Our clinics train walking with patients who have a new right knee. We need a worn, powered knee-assist robot for the legs and waist that carries its own battery and is used indoors under a therapist's eye.

1. It helps the right knee, and follows the gait of both legs, including when each foot bears on the ground.
2. Knee drive: 15 N m rated, 18 N m peak, 350°/s. It must hold up a lower leg and foot of 4.3 kg, with their centre of mass 240 mm below the knee.
3. The knee bends from 0 to 100°. Seen from the thigh, the shin's centre moves about 14 mm forward and down by full bend, more than half of it in the first half. The machine must follow that path within 3 mm.
4. The hip stays free: 15° back to 90° forward, and 12° to either side.
5. It fits legs of 390 to 450 mm from hip to knee, held just above the ankle, 305 to 350 mm below the knee. Both lengths are set without tools. Bow legs and knock knees are allowed for, 6° each way.
6. Mass with footwear is at most 7.5 kg. Width standing is at most 550 mm, to pass between our handrails.
7. Wearer and therapist can each stop the drive. A stop must not depend on software, and must leave the knee free to swing. Openings beside moving parts follow ISO 13857 for fingertips.
8. One charge lasts a 60-minute session.
9. It stands sweat, and wiping between patients.
10. We need 30 a year, at a works cost of 9,000 euros or less.
11. The maker is a small precision machine shop. There is no money for moulds or press tools, and two fitters assemble by hand.

The designer's answer:

**What the leg asks of the machine**

1. *Load cases.* A lower leg held level needs 4.3 kg × 9.81 × 0.24 m = 10.1 N m. I allow 3 N m for the robot's own shank and the shoe, so 15 N m covers it. At the 18 N m peak the thigh cuff, 86 mm above the knee, works against the hip: 18 / 0.294 m = 61 N. Calf and ankle cuffs are 158 mm apart at the shortest setting, which gives 18 / 0.158 = 114 N on each. These forces size the cuffs.

2. *One motor.* A driven left leg would make the two sides alike. I estimate 2.5 kg for a driven leg and 1.0 kg for a sensing one, so a second drive takes a 6.6 kg machine to about 8.1 kg, over the limit, and buys a second gear train. The left leg gets plain pivots and angle sensors.

**A knee whose centre moves**

3. *Cam grooves instead of a pin.* A fixed pin, even in the middle of the path, is 7 mm out at each end, against 3 mm allowed. So the shank hangs on a toothed sector with two pins, whose 10 mm rollers run in 10.1 mm grooves in two like cam plates. The straight groove lets the centre travel 14 mm. The curved one sets how far at each angle, and its ends stop the knee at 0 and 110°. Sector and plates are 450 HB wear steel, milled as sold, so no hardening distorts them.

4. *The ratio has a narrow window.* I choose a 180 W motor of 0.16 N m, wound for 11,200 rpm at 24 V. At an assumed 73% efficiency, 15 N m needs at least 15 / (0.16 × 0.73) = 128:1. At the end of a charge, 18 V gives 8,400 rpm, less an assumed 525 under load, so 350°/s allows at most 7,875 × 6 / 350 = 135:1. A winding for 8,800 rpm would reach 293°/s there at best. On a fuller battery the driver's program holds the motor to 7,875 rpm. A 30:1 planetary head and 4.5:1 at the sector give 135:1. The sector isn't round: its pitch radius follows the moving centre and keeps the ratio constant.

5. *Teeth.* The pinion has 15 teeth of module 1.5. At peak it carries 18 / 4.5 = 4 N m, about 356 N at 11.25 mm radius. Over 7.9 mm of contact that is 356 / (7.9 × 1.5 × 0.3) = 100 MPa, low for case-hardened 16MnCr5. The smaller mitre teeth see about twice that; their maker's rating is to be checked. With gear losses the head gives about 4.6 N m, against its rated 6.

**Keeping the drive flat on the thigh**

6. *Motor along the thigh.* Pointing outward from the knee, the 110 mm motor and head would start 24 mm out from the frame's leg-side face and make the machine 172 + 134 + 251 = 557 mm wide. Laid along the thigh and turned through bought mitre gears, it fits under covers that rise 72 mm at most, at the knee's lid.

7. *Frame.* One 3 mm sheet of 5052-H32 carries the knee, steps outward 17 mm for the length slide, and closes the covers toward the leg. M4 countersunk heads need 2.48 mm of depth, so they lie flush.

**Fingers, cloth and a knee that must go free**

8. *Guard.* The shank leaves the drum through a slot 4 mm high, closed by a brush. The tongue is necked to 3 × 18 mm there: 18,000 / (3 × 18² / 6) = 111 MPa. Sideways it is six times weaker, and that load is still to be worked out. The teeth lie about 6 mm behind the slot; ISO 13857 asks 2 mm.

9. *Stopping.* One button is on the waist box for the therapist, the other on the left thigh where the wearer's hand hangs. Both are normally closed and feed relays in all three motor phases, so a pressed button or a broken lead disconnects the motor without software. There is no brake. A separate current trip at 10 A limits the knee to about 20 N m.

10. *Knowing the pose.* Magnets on the shafts face Hall chips. The driven knee's magnet sits on the pinion and repeats every 360 / 4.5 = 80°, so a proximity switch tells which turn it is on. Two force films in each shoe sense the ground.

**One machine for many legs**

11. *Lengths.* The thigh bar slides 80 mm and the ankle collar 60 mm, each under a cam lever. At 2 kN of clamping the thigh holds 2,000 × 0.15 × 2 = 600 N; the leg hanging from it weighs some 30 N. In the ankle's PA12 collar the same pull would put 38 MPa under the M6 nut, so its setting and creep are to be worked out.

12. *Shank.* A 45 × 15 × 1.5 mm 6063-T6 tube carries the cuffs and hides the shoe's lead. A fork tilts 8° each way about a screw, and a set screw 20 mm lower locks it.

13. *Hip and belt.* Each hip has a fore-and-aft pin for sideways motion and a shaft in two bearings for the swing. Unscrewing its lever and pulling the pin, both by hand, frees the leg. A padded 2 mm aluminium belt frame and two shoulder straps carry the weight.

14. *Battery.* 21.6 V × 3 Ah = 65 Wh. At an assumed mean of 30 W that is about two hours. At the knee's peak the motor draws up to 8.9 A; pack, trunk plugs and fuse are for 10 A. Battery and controller sit behind the waist, where they don't swing with a leg.

**Making thirty a year**

- Fifteen PA12 designs (covers, box, clamps, guards) are sintered, smoothed and painted. At an assumed 3,000 euros a mould, moulding would need 45,000 euros of tools.
- Thigh frames, belt frame and cuff brackets: laser-cut 5052-H32, bent or rolled where needed, edges brushed or tumbled.
- Thigh bars, guides, forks, knuckles, brackets: milled 6061-T6. Bearing bore and stop-dowel hole are cut in one set-up.
- Sector and cam plates: milled wear steel, round roots and corners for the cutter.
- Pinion shaft: turned, hobbed, hardened, ground. Pins and rollers: turned 100Cr6, hardened, ground.
- Cuffs: bands and straps of coated webbing, pads of closed-cell foam faced with coated cloth. Thrust pads: acetal sheet. Shank bars: sawn tube. Pivot shafts and hip pins: turned stainless steel.
- Bought: gear motor, mitre gears, bearings, levers, buckles, battery, switches, plugs, shoes.

**Assembly and service**

1. Press the pins into the sector; add thrust pads, rollers and clips.
2. Lay the inner cam plate and lower guard on the frame. Grease grooves, pads and teeth, then lower sector and pinion together, in mesh.
3. Add spacers, outer plate and zone switch, and sweep by hand.
4. Fit the wave washer, mitre gear and driver board, then the motor bracket and angle board.
5. Fit the slide, hip pivot and lever. Close the guard, set the knee sensor's zero, then fit covers and thigh cuff.
6. Build the left link, and set its knee sensor's zero before its cover goes on. Build each shank with its cuffs and hang it on its tongue. Screw a knuckle to each hip's shaft, set the hip sensor's zero, and fit the pod over it.
7. Build belt and box, pin on the legs, and plug in the leads.

The thick cable to the right thigh has a plug at each end, and the other leads unplug at the box or at the heel, so a leg can be changed whole.

**Check against the brief**

- Gait of both legs and ground contact: met, with angle sensors at hips and knees and films in both shoes.
- 15 N m rated: 0.16 × 135 × 0.73 = 15.8 N m; to be tested, since the margin is 5%. 18 N m peak: within the gearhead's rating, but 18 / (135 × 0.73) = 0.18 N m is over the motor's 0.16; how long it can last without overheating is to be worked out and tested.
- 350°/s: to be tested under load at 18 V, since there is no margin: (11,200 × 18 / 24 − 525) × 6 / 135 = 350°/s. A lower ratio would cost torque, so if either falls short, the motor must change.
- Holding 4.3 kg: 10.1 N m, about 13 with the robot's own parts; to be tested with the rated torque.
- Knee 0 to 100°: met, 0 to 110°. Path within 3 mm: met in the mechanism, 0.8 mm short at 100° (13.2 of 14); how well it sits on a leg is to be tested.
- Hip: met, 20° back, 100° forward, 15° to either side.
- Lengths: met, about 380 to 458 mm and 291 to 351 mm, without tools. Tilt: met, 8° each way.
- Mass: to be tested. The budget is 6.0 kg; I estimate 6.6 kg.
- Width: met, 495 mm of 550, from knee lid to stop button.
- Stops: met as a circuit. Free swing back through 135:1 is to be tested; if the gears drag, the drive needs a clutch, which the model lacks.
- Fingertips: to be tested with a test finger.
- 60 minutes: to be tested.
- Sweat and wiping: to be tested. Painted metal and covers wipe down. The sector's tongue, outside the guard, is bare steel and would rust; it needs a coating, which isn't in the model yet. Leather and open foam would soak up sweat, so pads and insoles are closed-cell foam faced with coated cloth, bands and straps coated webbing, and shoes a synthetic that wipes clean, though they feel warmer. The hook and loop on the cuff straps can't be coated; it lies away from the skin and will wear first. Whether the buckles grip the smoother webbing is to be tested.
- No moulds or press tools: met; webbing and foam need only plain steel-rule knives. That two fitters can build 30 a year isn't shown; I have yet to add up their hours.
- 9,000 euros: not costed; quotes are needed before release. One drive, no moulds, and slides, shanks and cuffs shared by both legs serve it.

A weak spot is the ankle cuff. A pad 44 mm high would put 39 kPa on the skin at peak, so the pad reaches further up the shin, and band, bracket and strap with it, or the soft edge wouldn't carry its share. The shorter distance to the calf cuff raises the force a little: 114 N over 60 × 64 mm is 30 kPa. The calf pad, 47 × 92 mm, gives 26 kPa. Neither is shown to be safe even briefly, and whether the pads are high enough for a whole session is to be measured on the skin; if not, they must grow.

I hold back the release of the model that follows until that is measured.

design.py (build123d, millimetres) builds the pieces and their assembly, and ends with product, the parts list, where each made piece names the folder of its shop programs. Its other words: bodies: what moves as one, the first standing still; joins: how the copies of a body hold; joints: a tree, each at 0 in the pose drawn; stops: copies that meet at the end of a range; couples: gears, screws, belts and cables; followers: pushed along until they touch; cables: drawn only; order: each copy with the way it comes from, and how far; show: about six seconds of the product at work; stands: false if it is held, hung or bolted down; pushed: stays until it is moved on; bends: pressed aside as the other moves; yearly: how many are made in a year; spec: the ratings, loads, sizes and flows of such a product; drives: what moves each axis; tools: tool points with their payload; tolerances: datums, sizes and fits that matter, by piece. Part 1 of 4:

FILE: design.py
"""Knee assist robot: a driven right leg, a sensing left leg, and the harness that carries both.

Leg pieces are drawn in their link's frame: X forward on the right leg, Y up the link, Z outward from the thigh frame's inner face.
"""
import functools
import math

from build123d import *


LEG_PLANE, THIGH_LENGTH = 172, 385
POSE = {"right": dict(sway=0, hip=40, slide=0, knee=45.5, splay=0, dip=4, sole=80), "left": dict(sway=-4, hip=-2, slide=55, knee=4, splay=22, dip=0, sole=110)}
SWAY, HIP_RANGE, KNEE_RANGE, TILT = 15, (-20, 100), 110, 8
THIGH_TRAVEL, SHANK_TRAVEL = (-5, 75), (-25, 35)

# Holes for metric screws: clearance, and the cone of an ISO 10642 head
CLEAR = {3: 3.4, 4: 4.5, 5: 5.5, 6: 6.6}
SINK = {4: 8.96, 6: 13.44}
PITCH = {3: 0.5, 4: 0.7, 5: 0.8, 6: 1}
LEAD_IN, DOWEL_FIT = 0.3, 0.02  # dowel holes are reamed so much under to press, or over to slip
CLINCH_HOLE, STANDOFF_HOLE = {5: 6.4, 6: 8.7}, 4.2
PILOT, BOSS_D, WALL = 2.3, 7, 2  # printed covers take 2.9 mm thread-forming screws
JOURNAL_TIGHT, SEAT_PLAY = 0.009, 0.01  # each ball bearing is pressed on its shaft (m5) and slips into its housing (H7)
CLIPS, CLIP_PLAY = {4: (9, 0.7), 6: (12, 0.7), 9: (18.5, 1.1)}, 0.05  # DIN 6799, by the groove's diameter: outside and thickness

# Knee path: the centre runs down a straight groove, fast at first; a second roller in a curved groove sets how far
CENTRE_START, GROOVE_ANGLE, ROLL_BACK, ROLL_EASE = (-6, 2), -35, 14, 0.4
FOLLOWER_SPAN, FOLLOWER_ANGLE = 36, 200
ROLLER_D, ROLLER_L, ROLLER_BORE, GROOVE_W = 10, 5.8, 6.07, 10.1  # milled grooves have 0.1 of play
PIN_HOLE, PIN_D, PIN_COLLAR, PIN_CLIP = 6, 6.025, (8, 1.5), 4
PAD_T, PAD_CORNERS = 0.5, [(38, 72, 3), (41, 105, 30), (42.5, 140, 30), (44.5, 175, 30), (45.5, 209, 3), (22, 262, 6), (13, 330, 6)]  # radius, angle, rounding
ZONE_AT, ZONE_SWITCH, ZONE_PITCH = (20, -12), (5, 25), 0.5  # the sector is clear of this switch up to 30 degrees, and covers it from 80

# Knee gearing
PINION_AT, KNEE_RATIO, HEAD_RATIO = (8, 52), 4.5, 30
MOTOR_RPM, MOTOR_WATTS, MOTOR_VOLTS, BATTERY_VOLTS, KNEE_TORQUE = 11200, 180, 24, 21.6, (15, 18)
MOTOR_DROP, EMPTY_VOLTS = 525, 18  # what the motor loses under load, in rpm, and the battery at the end of a charge
MODULE, PINION_TEETH, PINION_SHIFT, BACKLASH = 1.5, 15, 0.2, 0.12
SECTOR_GAPS, SECTOR_HUB, SECTOR_WINDOWS = range(-1, 23), 13, ((28, 100, 14), (27, 146, 20))
MITRE_MODULE, MITRE_TEETH, MITRE_BACK, MITRE_L, MITRE_HUB, SHIM_T = 1.25, 20, 17, 8, 16, 0.5
HEX, HEX_PLAY, STUB_D, PINION_CLIP = 8, 0.03, 7.9, 6  # the pinion shaft takes its mitre gear on a hardened hexagon
CLIP_SPACER, CLIP_FLOAT = (12, 8, 1.5), 0.1  # lifts the clip over the toes of the gear's teeth, so that it slides in flat
SHAFT_D, KEY, KEYWAY_W, KEY_DEPTH = 8, (2, 18), 1.98, 1.2  # DIN 6885 key in a P9 keyway
HUB_BEARING, HUB_FLANGE, HUB_SHOULDER, HUB_CIRCLIP = (15, 24, 5), (26, 1.1), (17, 15.5), (14.3, 1)  # F6802; the shoulder's diameter and place; DIN 471
MOTOR_D, MOTOR_PILOT, MOTOR_PCD, MOTOR_L, MOTOR_SHAFT_L = 32, 19, 26, 110, 26
MOTOR_FLANGE, FLANGE_CHANNEL, FLANGE_SCREWS = (52, 30, 8.5), (34, 4.5), [(-21, 0), (21, 0)]

# Knee stack, from the leg outward
FRAME_T, CAM_T, SECTOR_T, SPACER_L, SPACER_D, SPACER_BORE = 3, 6, 8, 9.3, 8, 4.2  # 0.3 of end play covers the scatter of sector, pads and spacers
SECTOR_Z = FRAME_T + CAM_T + PAD_T
OUTER_CAM_Z = FRAME_T + CAM_T + SPACER_L
STACK_Z = OUTER_CAM_Z + CAM_T
APEX_Z = STACK_Z + SHIM_T + MITRE_BACK
PINION_BEARING, SHOULDER_D, BEARING_SHIM = (10, 22, 6), 13, (21.9, 16, 0.2)  # 6900; the shim lifts the inner bearing clear of the frame
WAVE_WASHER, WAVES, WAVE_ROOM, WAVE_FREE = (21.8, 17.2, 0.3), 3, (22.2, 0.8), 1.5  # on the outer bearing; its recess in the bracket, and its free height
EAR, EAR_HOLE = (28, 10), 4.1  # close holes, since these two screws set the mitre gears' mesh
EAR_POSTS = [(PINION_AT[0] + s * EAR[0], PINION_AT[1] + EAR[1]) for s in (-1, 1)]
NUT_POSTS = [(47, 30), (17, -38)]
KNEE_DOWELS, DOWEL_D = [(-9, 63), (40, 47)], 4
DOWEL_SLOT, DOWEL_SLOT_BAND = (4.6, 4.04), 0.02  # the cam plates' slot for the second dowel: length and width, and how far the width may be off
CAM_OUTLINE = [(-53, -22, 11), (3, -17, 8), (11, -46, 6), (24, -45, 6), (27, -4, 12), (56, 28, 7), (43, 69, 6), (-27, 69, 6), (-27, 36, 10), (-48, 16, 25)]
CAM_WINDOWS = [((29, 23), 22), ((-13, 46), 14), ((-16, 8), 10), ((8, 13), 14), ((16, -25), 10)]
BRACKET_W, BRACKET_TOE, BRACKET_FOOT, BRACKET_FLOOR, BRACKET_WELL, BRACKET_WALL = 68, 9, 8, 2, 29, 11

# Angle sensors: a diametrically magnetised disc in each shaft's end, under a Hall chip that stands on the metal of the bearings' housing
MAGNET, MAGNET_SEAT, BOARD_T, CHIP_GAP = (6, 2.5), 6.1, 1.6, 3
HOLDER, HOLDER_STEM, HOLDER_SEAT = (7.9, 5.5), (4, 4.5), (4.1, 5)
ANGLE_BOARD, ANGLE_HOLES = (44, 5.5, -14), [(-18, -4), (18, -4)]
BOARD_POST_L, PIVOT_POST_L = 18, 22
KNEE_BOARD_Z = STACK_Z + BRACKET_FOOT + BOARD_POST_L
DRIVER_AT, DRIVER_BOARD, DRIVER_HOLES, STANDOFF_L = (10, 103), (80, 62), (52, 54), 8
DRIVER_TAB = (-33, 14, 49)  # carries the over-current trip, between the cover's bosses: from and to across, and its end

# Thigh frame and covers, from the middle of the knee drum
JOGGLE_Y, JOGGLE_ANGLE, JOGGLE_R, UPPER_Z = 154, 35, 4, 17
FRAME_TOP = 322
SEAM_Y, COVER_TOP, COVER_Z, COVER_HALF, COVER_EDGE = 149, 324, 60, 35, 2.5
SHOULDER = [(42, 144.5), (59, 135.5)]
DRUM_R, DRUM_BASE_R, DRUM_BASE_AT = 61.5, 65, (-3.5, -3)
RELIEF_Y, RELIEF_ANGLE, RELIEF_Z, SHELF_Y = 55, 288, 24.5, 58  # the cover is open from that height at the rear to that angle in front
GUARD_AT, GUARD_R, GUARD_CHANNEL_R, GUARD_SCREWS = (-3, -4.5), (51, 58), 54, [(-31.5, 49), (12, -57.5)]
GUARD_SLOT, GUARD_PLAY, BRUSH = (146, 278), 0.7, (1.5, 17)
GUARD_GAP, GUARD_PEG, GUARD_PEG_AT = 4, (3.1, 2.5), (53.5, (180, 240))  # ISO 13857 asks 2 mm behind a slot of 4; the pegs' radius and angles
LID_R, LID_H, LID_CROWN, LID_OPENING = 59, 10, 2, 55
LID_SCREWS, LID_SCREW_Z, LID_PLAY = (140, 257, 278), 51, 0.4
KNEE_BOSSES = [(55.5, 76), (-29.5, 141), (30, 140), (45, -35)]
UPPER_ROWS = [(SEAM_Y + 0.3, COVER_HALF, COVER_Z), (208, 33.5, COVER_Z), (268, 30, 52), (COVER_TOP, 29.5, 44)]  # y, half width, height
UPPER_BOSSES = [(s * x, y) for x, y in ((26, 226), (25, 280)) for s in (-1, 1)]
WINDOW, WINDOW_Z, LEVER_OPENING = (29, 217, 317), 36, (19.5, 236, 305)
TRUNK_AT = (190, 40)
LEAD_AT, GROMMET_HOLE = (74, 40), 10  # the leads' plugs pass these holes

# Thigh slide
BAR_W, BAR_T, BAR_L, BAR_Z, SLOT_W = 24, 8, 178, 24, 6.4
LEVER_Y, LEVER_STUD = 294, 20
GUIDE_W, GUIDE_Y, GUIDE_H = 42, (244, 318), 11.5
GUIDE_SCREWS = [(x, y) for x in (-16.5, 16.5) for y in (253, 309)]

# Hip, from its swing axis
POD_HALF, POD_Y, POD_Z, POD_ARCH, POD_BOSS = 29.5, (-50, 16.5), (22, 65), 8, (27, 3)
POD_SCREWS = [(-7.5, -42), (7.5, -42)]
POD_SADDLE, POD_SEAT, POD_FIT, POD_WEB = (15, 6.5, 36), 22, 0.3, (6.5, -17.5, -15)  # half width, inner edge, foot; the seat's bore; the web's gap for the plug, from, to
WING_ANGLES, WING_R = (45, -70), 4  # the wings under an angle board's posts leave the hub at these tangents
HIP_BEARING, HIP_FLANGE, HUB_D, HUB_TOP = (12, 24, 6), (26.5, 1.5), 28, 45  # F6901
KNUCKLE_Z, KNUCKLE_T, KNUCKLE_W, KNUCKLE_FLOOR = SECTOR_Z + SECTOR_T, 14, 46, 9.5
SPIGOT, SPIGOT_D, PIVOT_FOOT, PIVOT_CLIP = (12, 3), 11.97, -2.8, 9
KNUCKLE_WINDOW = ((0, 22), 16)
HIP_POCKET, HIP_TAP = (11, 71, 86, 13), (12, 15)  # half width, from, to, depth; thread and drill depths
PIVOT_BOARD_Z = BAR_Z + BAR_T + PIVOT_POST_L
PIVOT_END = PIVOT_BOARD_Z - CHIP_GAP - KNUCKLE_Z
STOP_R, STOP_DOWEL, STOP_CUP = 32, (10, 20), 10.4
STOP_EAR = [(24, 4.3, 3.2), (36.5, 4.3, 1.5), (36, 11, 3)]  # outward, aside from the dowel, corner radius
SWAY_AT, SWAY_PIN_D, SWAY_SHANK_D, SWAY_KNOB, SWAY_THREAD = (45, KNUCKLE_Z - KNUCKLE_T / 2), 8, 7.95, (18, 8), 15
SWAY_KEY, SWAY_KEY_R, SWAY_KEY_HOLE = (2, 12), 6.5, 2.2  # a dowel in the knuckle keeps the pin from turning
SWAY_COLLAR, SWAY_LEVER_L = (10, 6.2, 6), 17
HIP_BRACKET_W, HIP_BRACKET_Y, HIP_SCREWS, HIP_WINDOW = 30, (54, 105), (63, 93), (13, 17, 9.5)

# Left thigh link
LEFT_HALF, LEFT_FRAME_END, LEFT_DRUM_R, LEFT_COVER_Z, LEFT_CAP_Z = 29.5, 40, 36, 50, 64
LEFT_STOP_Y, LEFT_STOP_SEAT = 180, (34, 58)  # the wearer's stop button, where his hand hangs; its seat's diameter and height
LEFT_BLOCK_FOOT, LEFT_BLOCK_SCREWS = (37, 68), [(x, y) for x in (-13.5, 13.5) for y in (47, 62)]
LEFT_BOSSES = [(s * 24.5, y) for y in (46, 226) for s in (-1, 1)]

# Shank, from the knee's centre
TONGUE_W, TILT_Y, TILT_HOLE, TILT_PLAY = 18, -77, 5.1, 0.1  # the fork's hard anodising takes 0.025 of this play
NECK_T, NECK_Y, NECK_R = 3, (-54.5, -68), 1.5  # where the driven tongue passes the knee guard
TAIL_W, TAIL_NECK, TAIL_END, TAIL_ROOM, TAIL_SCREW = 14, (-82, -86), -102, 1.5, (-97, 10)  # the tongue's tail in the shank bar
TONGUE_CAP = (12.5, 5)
FORK_W, FORK_T, FORK_TOP, FORK_BRIDGE, FORK_WAIST, FORK_STEM = 36, 11.8, -69, -85, -107, (14, -153)
TUBE, TUBE_Y, TUBE_NOTCH, NOTCH_PLAY = (45, 15, 1.5), (-86, -343), 12, 0.2
SHANK_Z = SECTOR_Z + SECTOR_T / 2
FORK_SCREWS = [(-12, -91), (12, -91)]
CALF_COVER, CALF_COVER_Y, CUFF_SEAT_Z = (54, 25), (-104, -151), -2
ANKLE_X, ANKLE_Y, ANKLE_Z, ANKLE_EAR, ANKLE_SLIT = (-30, 26.5), (-270, -345), 30, (-50, 18), (8, 10)
ANKLE_LEVER_AT, ANKLE_STOP_Y = (-40, -281), -282

# Cuffs: outer radius, pad width, strap width, place along the link; each is a stadium with two flats
CUFFS = {"thigh": (66, 72, 50, 86), "calf": (53, 47, 25, -133), "ankle": (39, 60, 50, -316)}
CUFF_FLAT, CUFF_PITCH, CUFF_GAP, CUFF_TAB_AT, CUFF_NOSE = 20, 25, (60, 68), 40, 8
CUFF_RIVET_AT, CUFF_RIVET_EDGE = 19, 7.5  # degrees along the bracket's wing, and the rivet's distance from its edges
BRACKET_T, BAND_T, FOAM_T, WEB_T, FOLD_R = 2, 2, 5, 1.5, 1.5
TAB_FLAT, TAB_REACH, LOOP_SPAN, LOOP_WIRE = 12, 12, 12, 2.6
CAP_RIVET, RIVET_HOLE = (9, 11, 1), 4.2  # outer head, inner head, and their height
FOLD_DIP, FOLD_GAP = 35, 0.2  # folded webbing comes down on itself at that angle

# Harness, from the middle of the hip axis
BELT_HALF, BELT_X, BELT_R, BELT_Z = 164, (-92, 90), 60, 78
BELT_FRAME, BELT_PAD, BELT_WRAP, BELT_OPENING = (2, 62), (5, 100), 38, 50
FRONT_PAD_AT, FRONT_PAD_R, FRONT_PLATE_T, PAD_RIM = 14, 24, 1.5, 3  # the foam stands out past the plate by its rim
BELT_RIVETS, BELT_RIVET_AT, BELT_RIVET_CAP = (-25, 25), 31, (7, 2)
STRAP_RIVETS, STRAP_RIVET_AT, SHOULDER_RIVET_AT = (-9, 9), 3, 19
STRAP_W, STRAP_Y, STRAP_LEAN, BUCKLE_SPAN, BUCKLE_Z, LADDER = 38, 84, 6, 52, 215, (8, 3)
STRAP_TAILS = dict(belt=100, chest=80, shoulder=130)  # spare webbing to let out for a larger wearer
SHOULDER_R, SHOULDER_ANGLE, SHOULDER_PAD = 64, 22, (5, 52)
STRAP_LAP = 11

# Control box
BOX, BOX_R, BOX_SCREWS = (204, 82, 54), 7, [(x, y) for x in (-91, 91) for y in (-20, 0)]
BOX_BOSSES = [(x, y) for x in (-95, 95) for y in (-34, 34)]
BATTERY, CONTROLLER_BOARD, CONTROLLER_HOLES, CONTROLLER_Z = (114, 68, 20), (134, 66), (124, 56), 28
BATTERY_TAPE, BOX_SEAT_Z = (100, 50, 1.5), 4
PANEL_X, PANEL_Z, BOX_LEAD_Z, BOX_LEAD_Y, PANEL_HOLE = 78, 33, 45, -20, {8: 8.3, 16: 16.3}
SOCKET_BACK, TRUNK_PLUG, LEAD_PLUG = 8, (18, 42), (10, 32)  # how far a socket reaches into its case; each plug's diameter and reach

# Where the plugs stand on the boards
CONTROLLER_ENDS = dict(battery=-13, charge=0, switch=13, signals=-17.5, power=-6, stop=3.5)
BOX_LEADS = dict(right_hip=40, left_leg=-22, left_hip=-40)
DRIVER_PLUGS = dict(power=(-35, 25), phases=(-35, 12), signals=(-36, -1), sensors=(-36, -14), knee=(36, -12), zone=(36, -24))
ANGLE_PLUGS = dict(lead=0, sole=10)
TRUNK_CORES = dict(power=["VBAT", "GND"], signals=["GND", "TO_DRIVER", "FROM_DRIVER", "RUN"])  # from pin 1, alike on both boards: the trunk runs pin for pin

# Cables: diameters and bend radii
POWER_D, SIGNAL_D, THIN_D, TRUNK_D = 3.2, 2.8, 2.6, 8.5
POWER_R, SIGNAL_R, THIN_R = 10.5, 9, 8

# Shoes: rows of x, half width and height
SHOE_ROWS = [(-58, 14, 62), (-51, 27, 68), (-33, 34, 71), (0, 37, 73), (40, 41, 77), (78, 45, 66), (115, 46, 50), (152, 41, 42), (178, 29, 36), (190, 13, 30)]
SOLE_T, INSOLE_T, ANKLE_JOINT_Y, FILMS = 18, 3, -358, (-28, 118)
OPEN_TOE = (142, 7)  # where the upper ends, and the height of the rim that goes on round the toes
SHOE_PLUG, SHOE_PLUG_AT = (7, 24), (-46, 22, 79)


def polar(r, degrees, about=(0, 0)):
    return about[0] + r * math.cos(math.radians(degrees)), about[1] + r * math.sin(math.radians(degrees))


def corners(size):
    return [(x * size[0] / 2, y * size[1] / 2) for x in (-1, 1) for y in (-1, 1)]


def rounded_outline(points):
    """A face through corners (x, y, radius)."""
    with BuildSketch(mode=Mode.PRIVATE) as sketch:
        with BuildLine():
            Polyline(*[p[:2] for p in points], close=True)
        make_face()
        for x, y, r in points:
            if r:
                fillet(sketch.vertices().sort_by_distance((x, y, 0))[0], r)
    face = sketch.sketch_local.face()
    return face if face.normal_at().Z > 0 else -face


def both_sides(side):
    """The outline of which these corners are the +X half."""
    return rounded_outline(side + [(-x, y, r) for x, y, r in side[::-1]])


def slab(face, z0, z1):
    """A face of the XY plane made solid between two heights."""
    return Solid.extrude(face.moved(Pos(0, 0, z0)), (0, 0, z1 - z0))


def bores(points, d, z0, z1, mode=Mode.SUBTRACT):
    """Upright cylinders between two heights: holes, or bosses with Mode.ADD."""
    with Locations(*[(x, y, (z0 + z1) / 2) for x, y in points]):
        Cylinder(d / 2, abs(z1 - z0), mode=mode)


def block(x, y, z, mode=Mode.ADD):
    """A box between two values on each axis."""
    with Locations(tuple(sum(v) / 2 for v in (x, y, z))):
        Box(*(abs(v[1] - v[0]) for v in (x, y, z)), mode=mode)


def cross_bore(start, way, d, length, mode=Mode.SUBTRACT):
    add(Solid.make_cylinder(d / 2, length, Plane(start, z_dir=way)), mode=mode)


def seat(start, way, d, length, ends=(1, 1)):
    """A bore for a bearing, pin or spigot, with a lead-in at the ends that are marked."""
    r, (first, last) = d / 2, (LEAD_IN * end for end in ends)
    profile = [(0, 0), (r + first, 0), (r, first), (r, length - last), (r + last, length), (0, length)]
    add(turned(dict.fromkeys(profile)).moved(Plane(start, z_dir=way).location), mode=Mode.SUBTRACT)


def seats(points, d, z0, z1, ends=(1, 1)):
    for x, y in points:
        seat((x, y, z0), (0, 0, 1), d, z1 - z0, ends)


def countersinks(points, size, z):
    """Cones for ISO 10642 heads in an underside at z."""
    add([Solid.make_cone(SINK[size] / 2, size / 2, (SINK[size] - size) / 2, Plane((x, y, z))) for x, y in points], mode=Mode.SUBTRACT)


def hexagon(across, z0, z1, mode=Mode.ADD):
    add(slab(Face(Wire.make_polygon([(*polar(across / math.sqrt(3), 60 * k), 0) for k in range(6)])), z0, z1), mode=mode)


def clip_groove(size, r, z):
    """The part of a shaft's profile that takes a DIN 6799 clip, upward from z."""
    top = z + CLIPS[size][1] + CLIP_PLAY
    return [(size / 2, z), (size / 2, top), (r, top)]


def turned(profile):
    """A solid of revolution about Z through points (r, z)."""
    return Solid.revolve(Face(Wire.make_polygon([(r, 0, z) for r, z in profile])), 360, Axis.Z)


def nose(floor, half, swing):
    """How far a square nose reaches past its pin, so that its edges meet the fork's floor at that swing."""
    return (floor - half * math.sin(math.radians(swing))) / math.cos(math.radians(swing))


# ---------------------------------------------------------------- the knee's path and its gears

def roll_back(flexion):
    u = flexion / KNEE_RANGE
    return ROLL_BACK * u * (1 + ROLL_EASE * (1 - u))


def knee_centre(flexion):
    return polar(roll_back(flexion), GROOVE_ANGLE, CENTRE_START)


def knee_pole(flexion):
    """The point about which the shank turns at that instant."""
    rate = (roll_back(flexion + 0.5) - roll_back(flexion - 0.5)) / math.radians(1)
    return polar(rate, GROOVE_ANGLE - 90, knee_centre(flexion))


def follower(flexion, aside=0.0):
    """The second roller's centre, or the groove's flank beside it."""
    at, pole = polar(FOLLOWER_SPAN, FOLLOWER_ANGLE - flexion, knee_centre(flexion)), knee_pole(flexion)
    return polar(aside, math.degrees(math.atan2(at[1] - pole[1], at[0] - pole[0])), at)


PRESSURE = math.radians(20)
BASE_R = MODULE * PINION_TEETH / 2 * math.cos(PRESSURE)
TIP_R, ROOT_R = (MODULE * (PINION_TEETH / 2 + PINION_SHIFT + h) for h in (1, -1.25))
HALF_TOOTH = (math.pi / 2 + 2 * PINION_SHIFT * math.tan(PRESSURE)) / PINION_TEETH + math.tan(PRESSURE) - PRESSURE
TIP_ROLL = math.sqrt(TIP_R**2 - BASE_R**2) / BASE_R
PINION_PHASE = -105  # where its first tooth points with the knee straight


def involute(root, roll, side, about=(0, 0)):
    """A point on the flank that leaves the pinion's base circle at the angle root."""
    touch = math.degrees(root - side * roll)
    return polar(BASE_R * roll, touch + 90 * side, polar(BASE_R, touch, about))


def sector_flank(gap, side, roll):
    """The point of the sector that a pinion tooth touches at that roll of its involute."""
    flexion, root = 0, math.radians(PINION_PHASE - gap * 360 / PINION_TEETH) + side * (HALF_TOOTH + BACKLASH / (MODULE * PINION_TEETH))
    for _ in range(12):
        dx, dy = (a - b for a, b in zip(knee_pole(flexion), PINION_AT))
        touch = math.atan2(dy, dx) - side * math.acos(BASE_R * (1 + KNEE_RATIO) / math.hypot(dx, dy))
        flexion = math.degrees(touch + side * roll - root) / KNEE_RATIO
    dx, dy = (a - b for a, b in zip(involute(touch + side * roll, roll, side, PINION_AT), knee_centre(flexion)))
    return polar(math.hypot(dx, dy), math.degrees(math.atan2(dy, dx)) + flexion)


FOLLOWERS = [(0, 0), polar(FOLLOWER_SPAN, FOLLOWER_ANGLE)]
TONGUE_SIDE = [(TONGUE_W / 2, TAIL_NECK[0], 3), (TAIL_W / 2, TAIL_NECK[1], 6), (TAIL_W / 2, TAIL_END, 2)]
TONGUE_END = [(-x, y, r) for x, y, r in TONGUE_SIDE] + TONGUE_SIDE[::-1]
PIN_SEAT_Z = KNUCKLE_Z - PIN_COLLAR[1]


def tilt_faces():
    """The tilt screw's hole, and the tail's two slopes, which come to lie on the shank bar's walls at the ends of the tilt."""
    cross_bore((-20, TILT_Y, SHANK_Z), (1, 0, 0), TILT_HOLE, 40)
    for s in (-1, 1):
        with Locations(Pos(0, TILT_Y, SHANK_Z) * Rot(s * TILT, 0, 0) * Pos(0, -20, s * (TUBE[1] / 2 - TUBE[2] + 2))):
            Box(TONGUE_W, 20, 4, mode=Mode.SUBTRACT)


def make_sector():
    """The non-circular gear with the tongue that carries the shank. Each flank is an arc of its own. The tongue is necked where it passes the guard."""
    # teeth, windows, pin holes and neck
    rolls, half = (0.11, 0.44, TIP_ROLL + 0.05), TONGUE_W / 2
    with BuildPart() as part:
        with BuildSketch(Plane.XY.offset(SECTOR_Z)) as sketch:
            with BuildLine():
                first = last = sector_flank(SECTOR_GAPS[0] - 1, -1, rolls[0])
                for gap in SECTOR_GAPS:
                    down, up = ([sector_flank(gap, side, roll) for roll in rolls] for side in (1, -1))
                    Line(last, down[0])
                    ThreePointArc(*down)
                    SagittaArc(down[2], up[2], 0.499 * math.dist(down[2], up[2]))
                    ThreePointArc(*up[::-1])
                    last = up[0]
                end = sector_flank(SECTOR_GAPS[-1] + 1, 1, rolls[0])
                turns = [((0.8 * end[0], 0.8 * end[1] - 3), 3), ((-half, -26), 10), *[((x, y), r) for x, y, r in TONGUE_END], ((half, -14), 10), ((SECTOR_HUB, -4), 10), ((first[0] - 2, first[1] - 12), 10)]
                Polyline(last, end, *[p for p, _ in turns], first)
            make_face()
            for p, r in turns:
                fillet(sketch.vertices().sort_by_distance((*p, 0))[0], r)
            for r, angle, d in SECTOR_WINDOWS:
                with Locations(polar(r, angle)):
                    Circle(d / 2, mode=Mode.SUBTRACT)
        extrude(amount=SECTOR_T, dir=(0, 0, 1))
        bores(FOLLOWERS, PIN_COLLAR[0] + 0.4, PIN_SEAT_Z, KNUCKLE_Z)
        seats(FOLLOWERS, PIN_HOLE, SECTOR_Z, PIN_SEAT_Z, (0, 1))
        with BuildSketch(Plane.YZ):
            with Locations(*[(sum(NECK_Y) / 2, SHANK_Z + s * (NECK_T + SECTOR_T) / 2) for s in (-1, 1)]):
                RectangleRounded(NECK_Y[0] - NECK_Y[1], SECTOR_T, NECK_R)
        extrude(amount=TONGUE_W, both=True, mode=Mode.SUBTRACT)
        tilt_faces()
    return part.part


DOWEL_SLOT_PLANE = Plane(KNEE_DOWELS[1], x_dir=Vector(KNEE_DOWELS[1]) - Vector(KNEE_DOWELS[0]), z_dir=(0, 0, 1))


def make_cam_plate():
    """One of the two like plates whose grooves guide the sector; the grooves' ends are the knee's hard stops.
    A round hole places it on the dowel beside the pinion; a slot that points at this hole clocks it on the other."""
    steps, r = [KNEE_RANGE * k / 12 for k in range(13)], GROOVE_W / 2
    with BuildPart() as part:
        with BuildSketch():
            add(rounded_outline(CAM_OUTLINE))
            with Locations(polar(ROLL_BACK / 2, GROOVE_ANGLE, CENTRE_START)):
                SlotCenterToCenter(ROLL_BACK + 0.6, GROOVE_W, rotation=GROOVE_ANGLE, mode=Mode.SUBTRACT)
            with BuildLine():
                for aside in (r, -r):
                    for k in range(0, 12, 2):
                        ThreePointArc(*[follower(a, aside) for a in steps[k:k + 3]])
                SagittaArc(follower(0, -r), follower(0, r), r)
                SagittaArc(follower(KNEE_RANGE, r), follower(KNEE_RANGE, -r), r)
            make_face(mode=Mode.SUBTRACT)
        extrude(amount=CAM_T)
        for at, d in CAM_WINDOWS:
            bores([at], d, 0, CAM_T)
        seats([PINION_AT], PINION_BEARING[1] + SEAT_PLAY, 0, CAM_T)
        bores([ZONE_AT], ZONE_SWITCH[0], 0, CAM_T)
        bores(NUT_POSTS, CLEAR[4], 0, CAM_T)
        bores(EAR_POSTS, EAR_HOLE, 0, CAM_T)
        seats(KNEE_DOWELS[:1], DOWEL_D + DOWEL_FIT, 0, CAM_T)
        with BuildSketch(DOWEL_SLOT_PLANE):
            SlotOverall(*DOWEL_SLOT)
        extrude(amount=CAM_T, mode=Mode.SUBTRACT)
        chamfer(part.edges(Select.LAST).filter_by(Plane.XY), LEAD_IN)
    return part.part


PINION_SHOULDERS = (FRAME_T + BEARING_SHIM[2] + PINION_BEARING[2], OUTER_CAM_Z)
PINION_FACE = (PINION_SHOULDERS[0] + 0.4, PINION_SHOULDERS[1] - 0.4)
PINION_ENDS = (FRAME_T + 0.5, KNEE_BOARD_Z - CHIP_GAP - HOLDER[1])
PINION_HEX, HEX_BLANK = (STACK_Z + 0.4, APEX_Z - MITRE_BACK + MITRE_L), 9.1
JOURNAL_D, PINION_CLIP_Z = PINION_BEARING[0] + JOURNAL_TIGHT, PINION_HEX[1] + CLIP_SPACER[2] + CLIP_FLOAT


def make_pinion_shaft():
    r, journal, blank, (z0, z1), (s0, s1), (h0, h1) = STUB_D / 2, JOURNAL_D / 2, HEX_BLANK / 2, PINION_ENDS, PINION_SHOULDERS, PINION_HEX
    with BuildPart() as part:
        add(turned([(0, z0), (journal - 0.4, z0), (journal, z0 + 0.4), (journal, s0), (SHOULDER_D / 2, s0), (SHOULDER_D / 2, s1), (journal, s1), (journal, h0 - 0.3), (journal - 0.3, h0), (blank, h0), (blank, h1 - 0.6), (r, h1),
                    (r, PINION_CLIP_Z), *clip_groove(PINION_CLIP, r, PINION_CLIP_Z), (r, z1 - 0.3), (r - 0.3, z1), (0, z1)]))
        with BuildSketch(Plane.XY.offset(h0)):
            Circle(journal)
            RegularPolygon((HEX - HEX_PLAY) / 2, 6, major_radius=False, mode=Mode.SUBTRACT)
        extrude(amount=h1 - h0, mode=Mode.SUBTRACT)
        with BuildSketch(Plane.XY.offset(PINION_FACE[0])):
            with BuildLine():
                for k in range(PINION_TEETH):
                    mid, step = math.tau * k / PINION_TEETH, math.tau / PINION_TEETH
                    rise, fall = ([involute(mid + s * HALF_TOOTH, roll, s) for roll in (0, 0.45, TIP_ROLL)] for s in (-1, 1))
                    ThreePointArc(*rise)
                    Line(rise[2], fall[2])
                    ThreePointArc(*fall)
                    foot = [polar(ROOT_R, math.degrees(mid + step / 2) + s * 3) for s in (-1, 1)]
                    Polyline(fall[0], *foot, involute(mid + step - HALF_TOOTH, 0, -1))
            make_face()
        extrude(amount=PINION_FACE[1] - PINION_FACE[0], dir=(0, 0, 1))
        bores([(0, 0)], HOLDER_SEAT[0], z1 - HOLDER_SEAT[1], z1)
    return part.part


def make_magnet_holder():
    """Non-magnetic: it lifts the magnet off the steel shaft, which would short its field. The mitre gear passes over it."""
    (d, high), (stem_d, stem_l) = HOLDER, HOLDER_STEM
    with BuildPart() as part:
        add(turned([(0, -stem_l), (stem_d / 2 - 0.3, -stem_l), (stem_d / 2, 0.3 - stem_l), (stem_d / 2, 0), (d / 2, 0), (d / 2, high), (0, high)]))
        bores([(0, 0)], MAGNET_SEAT, high - MAGNET[1], high)
    return part.part


PIN_ENDS, PIN_CLIP_Z = (FRAME_T + 0.3, STACK_Z + 2.1), STACK_Z + 0.1


def make_follower_pin():
    """Pressed into the sector until its collar seats; a clip keeps the outer roller."""
    r, collar, (z0, z1), top = PIN_D / 2, PIN_COLLAR[0] / 2, PIN_ENDS, KNUCKLE_Z - 0.1
    with BuildPart() as part:
        add(turned([(0, z0), (r - 0.3, z0), (r, z0 + 0.6), (r, PIN_SEAT_Z), (collar, PIN_SEAT_Z), (collar, top), (r, top), (r, PIN_CLIP_Z), *clip_groove(PIN_CLIP, r, PIN_CLIP_Z), (r, z1 - 0.3), (r - 0.3, z1), (0, z1)]))
    return part.part


def ring(d, bore, length):
    with BuildPart() as part:
        bores([(0, 0)], d, 0, length, Mode.ADD)
        bores([(0, 0)], bore, 0, length)
    return part.part


def make_roller():
    return ring(ROLLER_D, ROLLER_BORE, ROLLER_L)


def make_thrust_pad():
    """Covers the sector's face inside its teeth and goes with it on both pins, so the shank's side moment has some 50 mm of lever."""
    with BuildPart() as part:
        add(slab(rounded_outline([(*polar(r, angle), corner) for r, angle, corner in PAD_CORNERS]), 0, PAD_T))
        bores(FOLLOWERS, PIN_HOLE + 0.3, 0, PAD_T)
    return part.part


def make_plate_spacer():
    return ring(SPACER_D, SPACER_BORE, SPACER_L)


MOTOR_AXIS_Z, MOTOR_WALL_Y = APEX_Z - STACK_Z, HUB_SHOULDER[1] + HUB_FLANGE[1]
BRACKET_BACK = MOTOR_WALL_Y + BRACKET_WALL
MOTOR_FACE_Y, HUB_CIRCLIP_Y = BRACKET_BACK + MOTOR_FLANGE[2], BRACKET_BACK + HUB_FLANGE[1]
MOTOR_KEY_Z = MOTOR_SHAFT_L - 2.4 - KEY[1] / 2
MOTOR_SCREWS = [polar(MOTOR_PCD / 2, 45 + 90 * k) for k in range(4)]


def make_motor_bracket():
    """Stands on the outer cam plate; a wave washer in its underside loads the pinion's bearings the way that the mitre gear thrusts. Two bearings in its wall carry the motor's mitre gear."""
    w, well, wall = BRACKET_W / 2, BRACKET_WELL / 2, MOTOR_FLANGE[0] / 2
    with BuildPart() as part:
        add(slab(rounded_outline([(-w + 8, -BRACKET_TOE, 4), (w - 8, -BRACKET_TOE, 4), (w, 4, 6), (w, BRACKET_BACK, 6), (-w, BRACKET_BACK, 6), (-w, 4, 6)]), 0, BRACKET_FOOT))
        add(slab(rounded_outline([(-well, -20, 0), (well, -20, 0), (well, MOTOR_WALL_Y, 3.2), (-well, MOTOR_WALL_Y, 3.2)]), BRACKET_FLOOR, BRACKET_FOOT), mode=Mode.SUBTRACT)
        block((-wall, wall), (MOTOR_WALL_Y, BRACKET_BACK), (BRACKET_FOOT, MOTOR_AXIS_Z + MOTOR_FLANGE[1] / 2))
        with BuildSketch():
            with Locations((0, -10)):
                SlotCenterToCenter(20, MITRE_HUB + 1, rotation=90)
        extrude(amount=BRACKET_FLOOR, mode=Mode.SUBTRACT)
        bores([(0, 0)], WAVE_ROOM[0], 0, WAVE_ROOM[1])
        bores([(s * EAR[0], EAR[1]) for s in (-1, 1)], 4, 0, BRACKET_FOOT)
        bores(ANGLE_HOLES, 3, 0, BRACKET_FOOT)
        seat((0, MOTOR_WALL_Y, MOTOR_AXIS_Z), (0, 1, 0), HUB_BEARING[1] + SEAT_PLAY, BRACKET_WALL)
        for x, _ in FLANGE_SCREWS:
            cross_bore((x, MOTOR_WALL_Y, MOTOR_AXIS_Z), (0, 1, 0), 4, BRACKET_WALL)
    return part.part


def make_motor_flange():
    """Takes the gearhead's torque. Its two screws are tightened last, when the gearhead's shaft has centred it in the gear's hub."""
    (w, h, t), (channel, deep) = MOTOR_FLANGE, FLANGE_CHANNEL
    with BuildPart() as part:
        with BuildSketch():
            RectangleRounded(w, h, 3)
        extrude(amount=t)
        block((-channel / 2, channel / 2), (-h, h), (t - deep, t), Mode.SUBTRACT)
        seats([(0, 0)], MOTOR_PILOT + SEAT_PLAY, 0, t - deep, (1, 0))
        bores(MOTOR_SCREWS, CLEAR[3], 0, t)
        bores(FLANGE_SCREWS, CLEAR[4], 0, t)
    return part.part


def mitre_teeth():
    """A mitre gear's toothed cone: its apex is the origin, its hub will lie toward -Z."""
    base, reach = math.asin(math.sin(math.pi / 4) * math.cos(PRESSURE)), MITRE_MODULE * MITRE_TEETH / math.sqrt(2)
    tip, root = (math.pi / 4 + math.atan(h * MITRE_MODULE / reach) for h in (1, -1.25))

    def unwound(cone):
        return math.acos(math.cos(cone) / math.cos(base)) / math.sin(base) - math.acos(math.tan(base) / math.tan(cone)) if cone > base else 0

    def section(depth):
        flank = [(depth * math.tan(c), math.degrees(math.pi / 2 / MITRE_TEETH - 0.005 + unwound(math.pi / 4) - unwound(c))) for c in (root, base + 0.015, math.pi / 4 + 0.005, tip)]
        tooth = [(r, -a) for r, a in flank] + flank[::-1]
        return Wire.make_polygon([(*polar(r, a + 360 * k / MITRE_TEETH), -depth) for k in range(MITRE_TEETH) for r, a in tooth])

    heel, toe, front = reach * math.sqrt(2), 17.4, MITRE_L - MITRE_BACK
    add(Solid.make_loft([section(14), section(7)], ruled=True))
    add(turned([(0, front), (toe + front - 0.9, front), (toe - 7.2, -7.2), (heel - 7.2, -7.2), (heel - 13.8, -13.8), (0, -13.8)]), mode=Mode.INTERSECT)


def make_mitre_gear():
    with BuildPart() as part:
        mitre_teeth()
        bores([(0, 0)], MITRE_HUB, -MITRE_BACK, -13, Mode.ADD)
        hexagon(HEX, -MITRE_BACK, 0, Mode.SUBTRACT)
    return part.part


def make_motor_mitre_gear():
    """Its long hub runs in bearings of its own, so the gearhead's shaft bears torque only. The keyway lies toward +X."""
    r, (shoulder_d, shoulder), (groove_d, thick), clip = (HUB_BEARING[0] + JOURNAL_TIGHT) / 2, HUB_SHOULDER, HUB_CIRCLIP, HUB_CIRCLIP_Y
    end = clip + thick + 1.5
    with BuildPart() as part:
        mitre_teeth()
        add(turned([(0, -13), (shoulder_d / 2, -13), (shoulder_d / 2, -shoulder), (r, -shoulder), (r, -clip), (groove_d / 2, -clip), (groove_d / 2, -clip - thick - 0.1), (r, -clip - thick - 0.1), (r, 0.4 - end), (r - 0.4, -end), (0, -end)]))
        seats([(0, 0)], SHAFT_D + 2 * SEAT_PLAY, -end, 0, (1, 0))
        block((0, SHAFT_D / 2 + 1), (-KEY[0] / 2, KEY[0] / 2), (-end, 0), Mode.SUBTRACT)
    return part.part


def make_gear_motor():
    """Planetary head and motor; the flange is at z = 0, the shaft toward +Z."""
    r = MOTOR_D / 2
    with BuildPart() as part:
        add(turned([(0, -MOTOR_L), (r - 0.5, -MOTOR_L), (r, 0.5 - MOTOR_L), (r, 0), (MOTOR_PILOT / 2 - 0.02, 0), (MOTOR_PILOT / 2 - 0.02, 2), (0, 2)]))
        bores([(0, 0)], 10.1, -12, 2)
        bores(MOTOR_SCREWS, 3, -6, 0)
    return part.part


def make_gear_motor_shaft():
    """The keyway is round-ended, and so long that the square-ended key bears over all of its length."""
    r = SHAFT_D / 2
    with BuildPart() as part:
        add(turned([(0, -11.9), (5, -11.9), (5, 2.5), (r, 2.5), (r, MOTOR_SHAFT_L - 0.4), (r - 0.4, MOTOR_SHAFT_L), (0, MOTOR_SHAFT_L)]))
        with BuildSketch(Plane.YZ.offset(r - KEY_DEPTH)):
            with Locations((0, MOTOR_KEY_Z)):
                SlotCenterToCenter(KEY[1], KEYWAY_W, rotation=90)
        extrude(amount=3, mode=Mode.SUBTRACT)
    return part.part


def make_key():
    with BuildPart() as part:
        with BuildSketch(Plane.YZ.offset(SHAFT_D / 2 - KEY_DEPTH)):
            Rectangle(*KEY)
        extrude(amount=KEY[0])
    return part.part


# ---------------------------------------------------------------- strips: bent sheet, foam and webbing

def walk(steps, t, way=1, start=0.0):
    """Both faces of a strip that leaves its base flat along way * X. A step is a length, or (inside radius, angle), + folding up."""
    at, heading, runs = (0.0, 0.0), 0.0, []
    for step in steps:
        if isinstance(step, tuple):
            r, angle = step
            sign = math.copysign(1, angle)
            under = r + t if angle > 0 else r
            centre = polar(sign * under, heading + 90, at)
            stations = [(polar(sign * under, heading + angle * k / 2 - 90, centre), heading + angle * k / 2) for k in range(3)]
        else:
            stations = [(at, heading), (polar(step, heading, at), heading)]
        at, heading = stations[-1]
        runs.append([[(way * (start + x), z) for x, z in (polar(lift, h + 90, p) for p, h in stations)] for lift in (0, t)])
    return runs


def strip(t, width, flat, back=(), on=()):
    """A strip along X, its base flat about the origin with the underside at z = 0; back and on are the steps toward -X and +X."""
    with BuildSketch(Plane.XZ, mode=Mode.PRIVATE) as sketch:
        with BuildLine():
            for way, steps in ((-1, back), (1, on)):
                runs = walk([flat / 2, *steps], t, way)
                for points in (face for run in runs for face in run):
                    ThreePointArc(*points) if len(points) == 3 else Line(*points)
                Line(runs[-1][0][-1], runs[-1][1][-1])
        make_face()
    return Solid.extrude(sketch.sketch.face().moved(Pos(0, -width / 2, 0)), (0, width, 0))


def strip_point(t, flat, steps, way=1):
    """The end of those steps: a plane on the underside there, Z through the strip."""
    under, over = (face[-1] for face in walk([flat / 2, *steps], t, way)[-1])
    return Plane((under[0], 0, under[1]), x_dir=(0, 1, 0), z_dir=(over[0] - under[0], 0, over[1] - under[1]))


def strap(spec):
    """A strip from its list of sizes; a hole is (way, steps to it, y, d), or (0, x, y, d) in the base flat; noses round the corners at either end."""
    t, flat = spec["t"], spec["flat"]
    with BuildPart() as part:
        add(strip(t, spec["width"], flat, spec.get("back", ()), spec.get("on", ())))
        for way, steps, y, d in spec.get("holes", ()):
            spot = strip_point(t, flat, steps, way) if way else Plane((steps, 0, 0))
            cross_bore(spot.origin + Vector(0, y, 0) - spot.z_dir, spot.z_dir, d, t + 2)
        for way, r in spec.get("noses", {}).items():
            end = strip_point(t, flat, spec.get("on" if way > 0 else "back", ()), way)
            middles = [end.origin + end.z_dir * t / 2 + Vector(0, s * spec["width"] / 2, 0) for s in (-1, 1)]
            fillet([e for e in part.edges() if any((e.center() - at).length < 0.01 for at in middles)], r)
    return part.part


DIP_RUN = round(((2 * FOLD_R + WEB_T) * math.cos(math.radians(FOLD_DIP)) - WEB_T - FOLD_GAP) / math.sin(math.radians(FOLD_DIP)), 3)

DIP_REACH = (2 * FOLD_R + WEB_T) * math.sin(math.radians(FOLD_DIP)) + DIP_RUN * math.cos(math.radians(FOLD_DIP))


def doubled(length):
    """The steps of webbing that folds round a bar, comes down on itself, and lies there until that far from the bar."""
    return [(FOLD_R, 180 + FOLD_DIP), DIP_RUN, (FOLD_R, -FOLD_DIP), length - DIP_REACH]


# ---------------------------------------------------------------- right thigh: frame and covers

JOGGLE_RUN = (UPPER_Z - (2 * JOGGLE_R + FRAME_T) * (1 - math.cos(math.radians(JOGGLE_ANGLE)))) / math.sin(math.radians(JOGGLE_ANGLE))
JOGGLE = [(JOGGLE_R, JOGGLE_ANGLE), JOGGLE_RUN, (JOGGLE_R, -JOGGLE_ANGLE)]
FRAME_HALF = 33
CUFF_SCREWS = {size: [(0, y + s * CUFF_PITCH / 2) for s in (-1, 1)] for size, (*_, y) in CUFFS.items()}
DRIVER_POSTS = [(DRIVER_AT[0] + x, DRIVER_AT[1] + y) for x, y in corners(DRIVER_HOLES)]
GUARD_REAR, GUARD_FOOT = (v - GUARD_R[1] for v in GUARD_AT)
GUARD_PEGS = [polar(GUARD_PEG_AT[0], angle, GUARD_AT) for angle in GUARD_PEG_AT[1]]
FRAME_OUTLINE = [(-COVER_HALF, 45, 4), (GUARD_REAR, 20, 50), (GUARD_REAR, -28.5, 55), (-27, GUARD_FOOT, 55), (29, GUARD_FOOT, 35), (61, -22, 45), (SHOULDER[1][0], SHOULDER[1][1], 3), (FRAME_HALF, SEAM_Y - 1, 3),
                 (FRAME_HALF, 208, 0), (30, 268, 0), (29.5, FRAME_TOP, 3), (-29.5, FRAME_TOP, 3), (-30, 268, 0), (-FRAME_HALF, 208, 0), (-FRAME_HALF, SEAM_Y + 1, 0), (-COVER_HALF, SEAM_Y - 3, 0)]


def frame_sheet():
    """The thigh frame's bent section from end to end."""
    return strip(FRAME_T, 200, 2 * JOGGLE_Y, on=[*JOGGLE, 150]).rotate(Axis.Z, 90)


def make_thigh_frame():
    """Carries the knee, steps outward under the slide, and closes the covers toward the leg."""
    with BuildPart() as part:
        add(frame_sheet())
        add(slab(rounded_outline(FRAME_OUTLINE), -1, 40), mode=Mode.INTERSECT)
        bores(EAR_POSTS + NUT_POSTS + GUIDE_SCREWS, CLEAR[4], 0, 40)
        countersinks(EAR_POSTS + NUT_POSTS, 4, 0)
        bores(KNEE_DOWELS, DOWEL_D - DOWEL_FIT, 0, FRAME_T)
        bores(KNEE_BOSSES + UPPER_BOSSES + GUARD_SCREWS + GUARD_PEGS, CLEAR[3], 0, 40)
        bores(CUFF_SCREWS["thigh"], CLINCH_HOLE[5], 0, FRAME_T)
        bores(DRIVER_POSTS, STANDOFF_HOLE, 0, FRAME_T)
        bores([(0, LEVER_Y)], CLINCH_HOLE[6], 0, 40)
    return part.part


def knee_outline(z, inset, top):
    """The knee cover's outline at a height: the drum leans out toward the leg, to the rear and downward."""
    f = (COVER_Z - z) / (COVER_Z - FRAME_T)
    r, (cx, cy), half = DRUM_R + f * (DRUM_BASE_R - DRUM_R) - inset, (f * v for v in DRUM_BASE_AT), COVER_HALF - inset
    meet = (-half, cy + math.sqrt(r * r - (half + cx) ** 2))
    with BuildLine(mode=Mode.PRIVATE) as line:
        Polyline(meet, (-half, top), (half, top), (half, SEAM_Y - 1.5 - 0.6 * inset), *[(x - inset, y - 0.7 * inset) for x, y in SHOULDER], (DRUM_R - inset, 0))
        ThreePointArc((DRUM_R - inset, 0), (cx, cy - r), meet)
    return Wire(line.edges()).moved(Pos(0, 0, z))


def lid_screw_planes():
    return [Plane((*polar(LID_OPENING + 4, a), LID_SCREW_Z), z_dir=(*polar(1, a), 0)) for a in LID_SCREWS]


LID_TABS = [(first - 5, last + 5) for first, last in (LID_SCREWS[:1] * 2, LID_SCREWS[1:])]


def arc_rib(r0, r1, z0, z1, first, last):
    return Solid.revolve(Face(Wire.make_polygon([(r0, 0, z0), (r1, 0, z0), (r1, 0, z1), (r0, 0, z1)])), last - first, Axis.Z).rotate(Axis.Z, first)


def relief_outline():
    """Where the knee cover's wall is left away for the shank to swing."""
    return rounded_outline([(0, 0, 0), (-20, RELIEF_Y, 0), (-120, RELIEF_Y, 0), (-120, -120, 0), (*polar(126, RELIEF_ANGLE), 0)])


def motor_room():
    cross_bore((PINION_AT[0], PINION_AT[1] + MOTOR_FACE_Y - 1, APEX_Z), (0, 1, 0), MOTOR_D + 1.6, MOTOR_L + 2)


def make_knee_cover():
    ceiling = COVER_Z - WALL
    with BuildPart() as part:
        add(Solid.make_loft([knee_outline(z, 0, SEAM_Y) for z in (FRAME_T, COVER_Z)], ruled=True))
        fillet([e for e in part.edges().group_by(Axis.Z)[-1] if e.center().Y < SEAM_Y - 0.1], COVER_EDGE)
        add(Solid.make_loft([knee_outline(z, WALL, SEAM_Y + 1) for z in (FRAME_T - 1, ceiling)], ruled=True), mode=Mode.SUBTRACT)
        bores(KNEE_BOSSES, BOSS_D, FRAME_T, ceiling + 0.5, Mode.ADD)
        with BuildSketch(Plane.XY.offset(RELIEF_Z)):  # a shelf round the cam plate keeps fingers from the mitre gears
            add(Face(knee_outline(RELIEF_Z, WALL / 2, SEAM_Y).moved(Pos(0, 0, -RELIEF_Z))))
            add(Face(rounded_outline(CAM_OUTLINE).outer_wire().offset_2d(1.2)), mode=Mode.SUBTRACT)
            with Locations((0, SHELF_Y)):
                Rectangle(200, 200, align=(Align.CENTER, Align.MIN), mode=Mode.SUBTRACT)
        extrude(amount=WALL, dir=(0, 0, 1))
        add([arc_rib(LID_OPENING - 1, DRUM_R - 1, LID_SCREW_Z - 4.5, ceiling + 0.5, *tab) for tab in LID_TABS])
        bores([(0, 0)], 2 * LID_OPENING, LID_SCREW_Z - 6, COVER_Z)
        motor_room()
        add(slab(relief_outline(), 0, RELIEF_Z), mode=Mode.SUBTRACT)
        bores(KNEE_BOSSES, PILOT, FRAME_T, FRAME_T + 10)
        for plane in lid_screw_planes():
            cross_bore(plane.origin, plane.z_dir, 4.6, 10)
            cross_bore(plane.origin, -plane.z_dir, 2.5, 6)
        cross_bore((-COVER_HALF - 1, *LEAD_AT), (1, 0, 0), GROMMET_HOLE, 4)
    return part.part


SLOT_MIDDLE = (FRAME_T + CAM_T + OUTER_CAM_Z) / 2  # midway between the cam plates, which halves the sector's end play
SLOT_Z = (SLOT_MIDDLE - GUARD_GAP / 2, SLOT_MIDDLE + GUARD_GAP / 2)
BRUSH_R, BRUSH_Z = (GUARD_R[1] - 0.2 - BRUSH[0], GUARD_R[1] - 0.2), (SLOT_MIDDLE - BRUSH[1] / 2, SLOT_MIDDLE + BRUSH[1] / 2)


def guard_wall(z0, z1):
    """The wall that closes the cover's relief, between two heights: with a channel inside for the sector's teeth, and the brush's seat outside."""
    (inner, outer), about, end_x = GUARD_R, Pos(*GUARD_AT), 2 * GUARD_SCREWS[0][0] + COVER_HALF
    with BuildPart(mode=Mode.PRIVATE) as part:
        with BuildSketch(Plane.XY.offset(z0)):
            with Locations(GUARD_AT):
                Circle(outer)
                Rectangle(30, outer, align=(Align.MIN, Align.MAX))  # runs out flush with the cover's wall, which leaves no edge to pinch against
            with Locations((end_x, 0)):
                Rectangle(end_x + COVER_HALF, RELIEF_Y, align=(Align.MAX, Align.MIN))
                Rectangle(100, 100, align=Align.MIN, mode=Mode.SUBTRACT)
            with Locations(GUARD_AT):
                Circle(inner, mode=Mode.SUBTRACT)
            add(Face(relief_outline().outer_wire().offset_2d(-0.5)), mode=Mode.INTERSECT)
        extrude(amount=z1 - z0, dir=(0, 0, 1))
        add(about * arc_rib(inner - 1, GUARD_CHANNEL_R, SECTOR_Z - GUARD_PLAY, KNUCKLE_Z + GUARD_PLAY, 90, GUARD_SLOT[1]), mode=Mode.SUBTRACT)
        add(about * arc_rib(BRUSH_R[0], outer + 5, BRUSH_Z[0] - 0.2, BRUSH_Z[1] + 0.2, *GUARD_SLOT), mode=Mode.SUBTRACT)
    return part.part


def make_knee_guard():
    """The wall from the frame up to the slot. It is set on its two pegs before the sector is laid over it."""
    peg_d, peg_l = GUARD_PEG
    with BuildPart() as part:
        add(guard_wall(FRAME_T, SLOT_Z[0]))
        bores(GUARD_PEGS, peg_d, FRAME_T - peg_l, FRAME_T, Mode.ADD)
        chamfer(part.edges().group_by(Axis.Z)[0], LEAD_IN)
        bores(GUARD_SCREWS, 3.2, FRAME_T, SLOT_Z[0])
    return part.part


def make_guard_lip():
    """The wall from the slot up to the cover's shelf. Its two feet set the slot's height, which passes the tongue's neck and no fingertip."""
    with BuildPart() as part:
        add(guard_wall(SLOT_Z[0], RELIEF_Z - 0.2))
        add(Pos(*GUARD_AT) * arc_rib(GUARD_R[0] - 1, GUARD_R[1] + 5, FRAME_T, SLOT_Z[1], *GUARD_SLOT), mode=Mode.SUBTRACT)
        bores(GUARD_SCREWS, PILOT, SLOT_Z[0], SLOT_Z[0] + 9)
    return part.part


def make_slot_brush():
    """Two rows of bristles that meet in the guard's slot and keep cloth out; drawn parted round the tongue's neck."""
    (first, last), knee, half = GUARD_SLOT, POSE["right"]["knee"], TONGUE_W / 2 + 0.2
    with BuildPart() as part:
        add(Pos(*GUARD_AT) * arc_rib(*BRUSH_R, *BRUSH_Z, first + 0.3, last - 0.3))
        add(Pos(*GUARD_AT) * arc_rib(*GUARD_R, SLOT_MIDDLE - 0.1, SLOT_MIDDLE + 0.1, first + 2, last - 2), mode=Mode.SUBTRACT)
        with Locations(Pos(*knee_centre(knee)) * Rot(0, 0, -knee)):
            block((-half, half), (TILT_Y, 0), SLOT_Z, Mode.SUBTRACT)
    return part.part


def make_knee_lid():
    def dome(r, z0, rim, edge):
        with BuildSketch(Plane.XZ, mode=Mode.PRIVATE) as sketch:
            with BuildLine():
                Polyline((0, rim + LID_CROWN), (0, z0), (r, z0), (r - 0.6, rim))
                TangentArc((0, rim + LID_CROWN), (r - 0.6, rim), tangent=(1, 0))
            make_face()
            fillet(sketch.vertices().sort_by_distance((r, rim, 0))[0], edge)
        return Solid.revolve(sketch.sketch.face(), 360, Axis.Z)

    spigot = LID_OPENING - LID_PLAY
    with BuildPart() as part:
        add(dome(LID_R, COVER_Z, COVER_Z + LID_H, 3))
        add(dome(LID_R - WALL, COVER_Z + WALL, COVER_Z + LID_H - WALL, 1.5), mode=Mode.SUBTRACT)
        add(arc_rib(spigot - WALL, spigot, COVER_Z - 3.5, COVER_Z + 1, LID_TABS[0][1] - 2, 420))
        bores([(0, 0)], 2 * (spigot - WALL), COVER_Z - 4, COVER_Z + WALL + 1)
        add([arc_rib(spigot - 6, spigot, LID_SCREW_Z - 4, COVER_Z + LID_H - 1, *tab) for tab in LID_TABS])
        for plane in lid_screw_planes():
            cross_bore(plane.origin, -plane.z_dir, 1.8, 12)
    return part.part
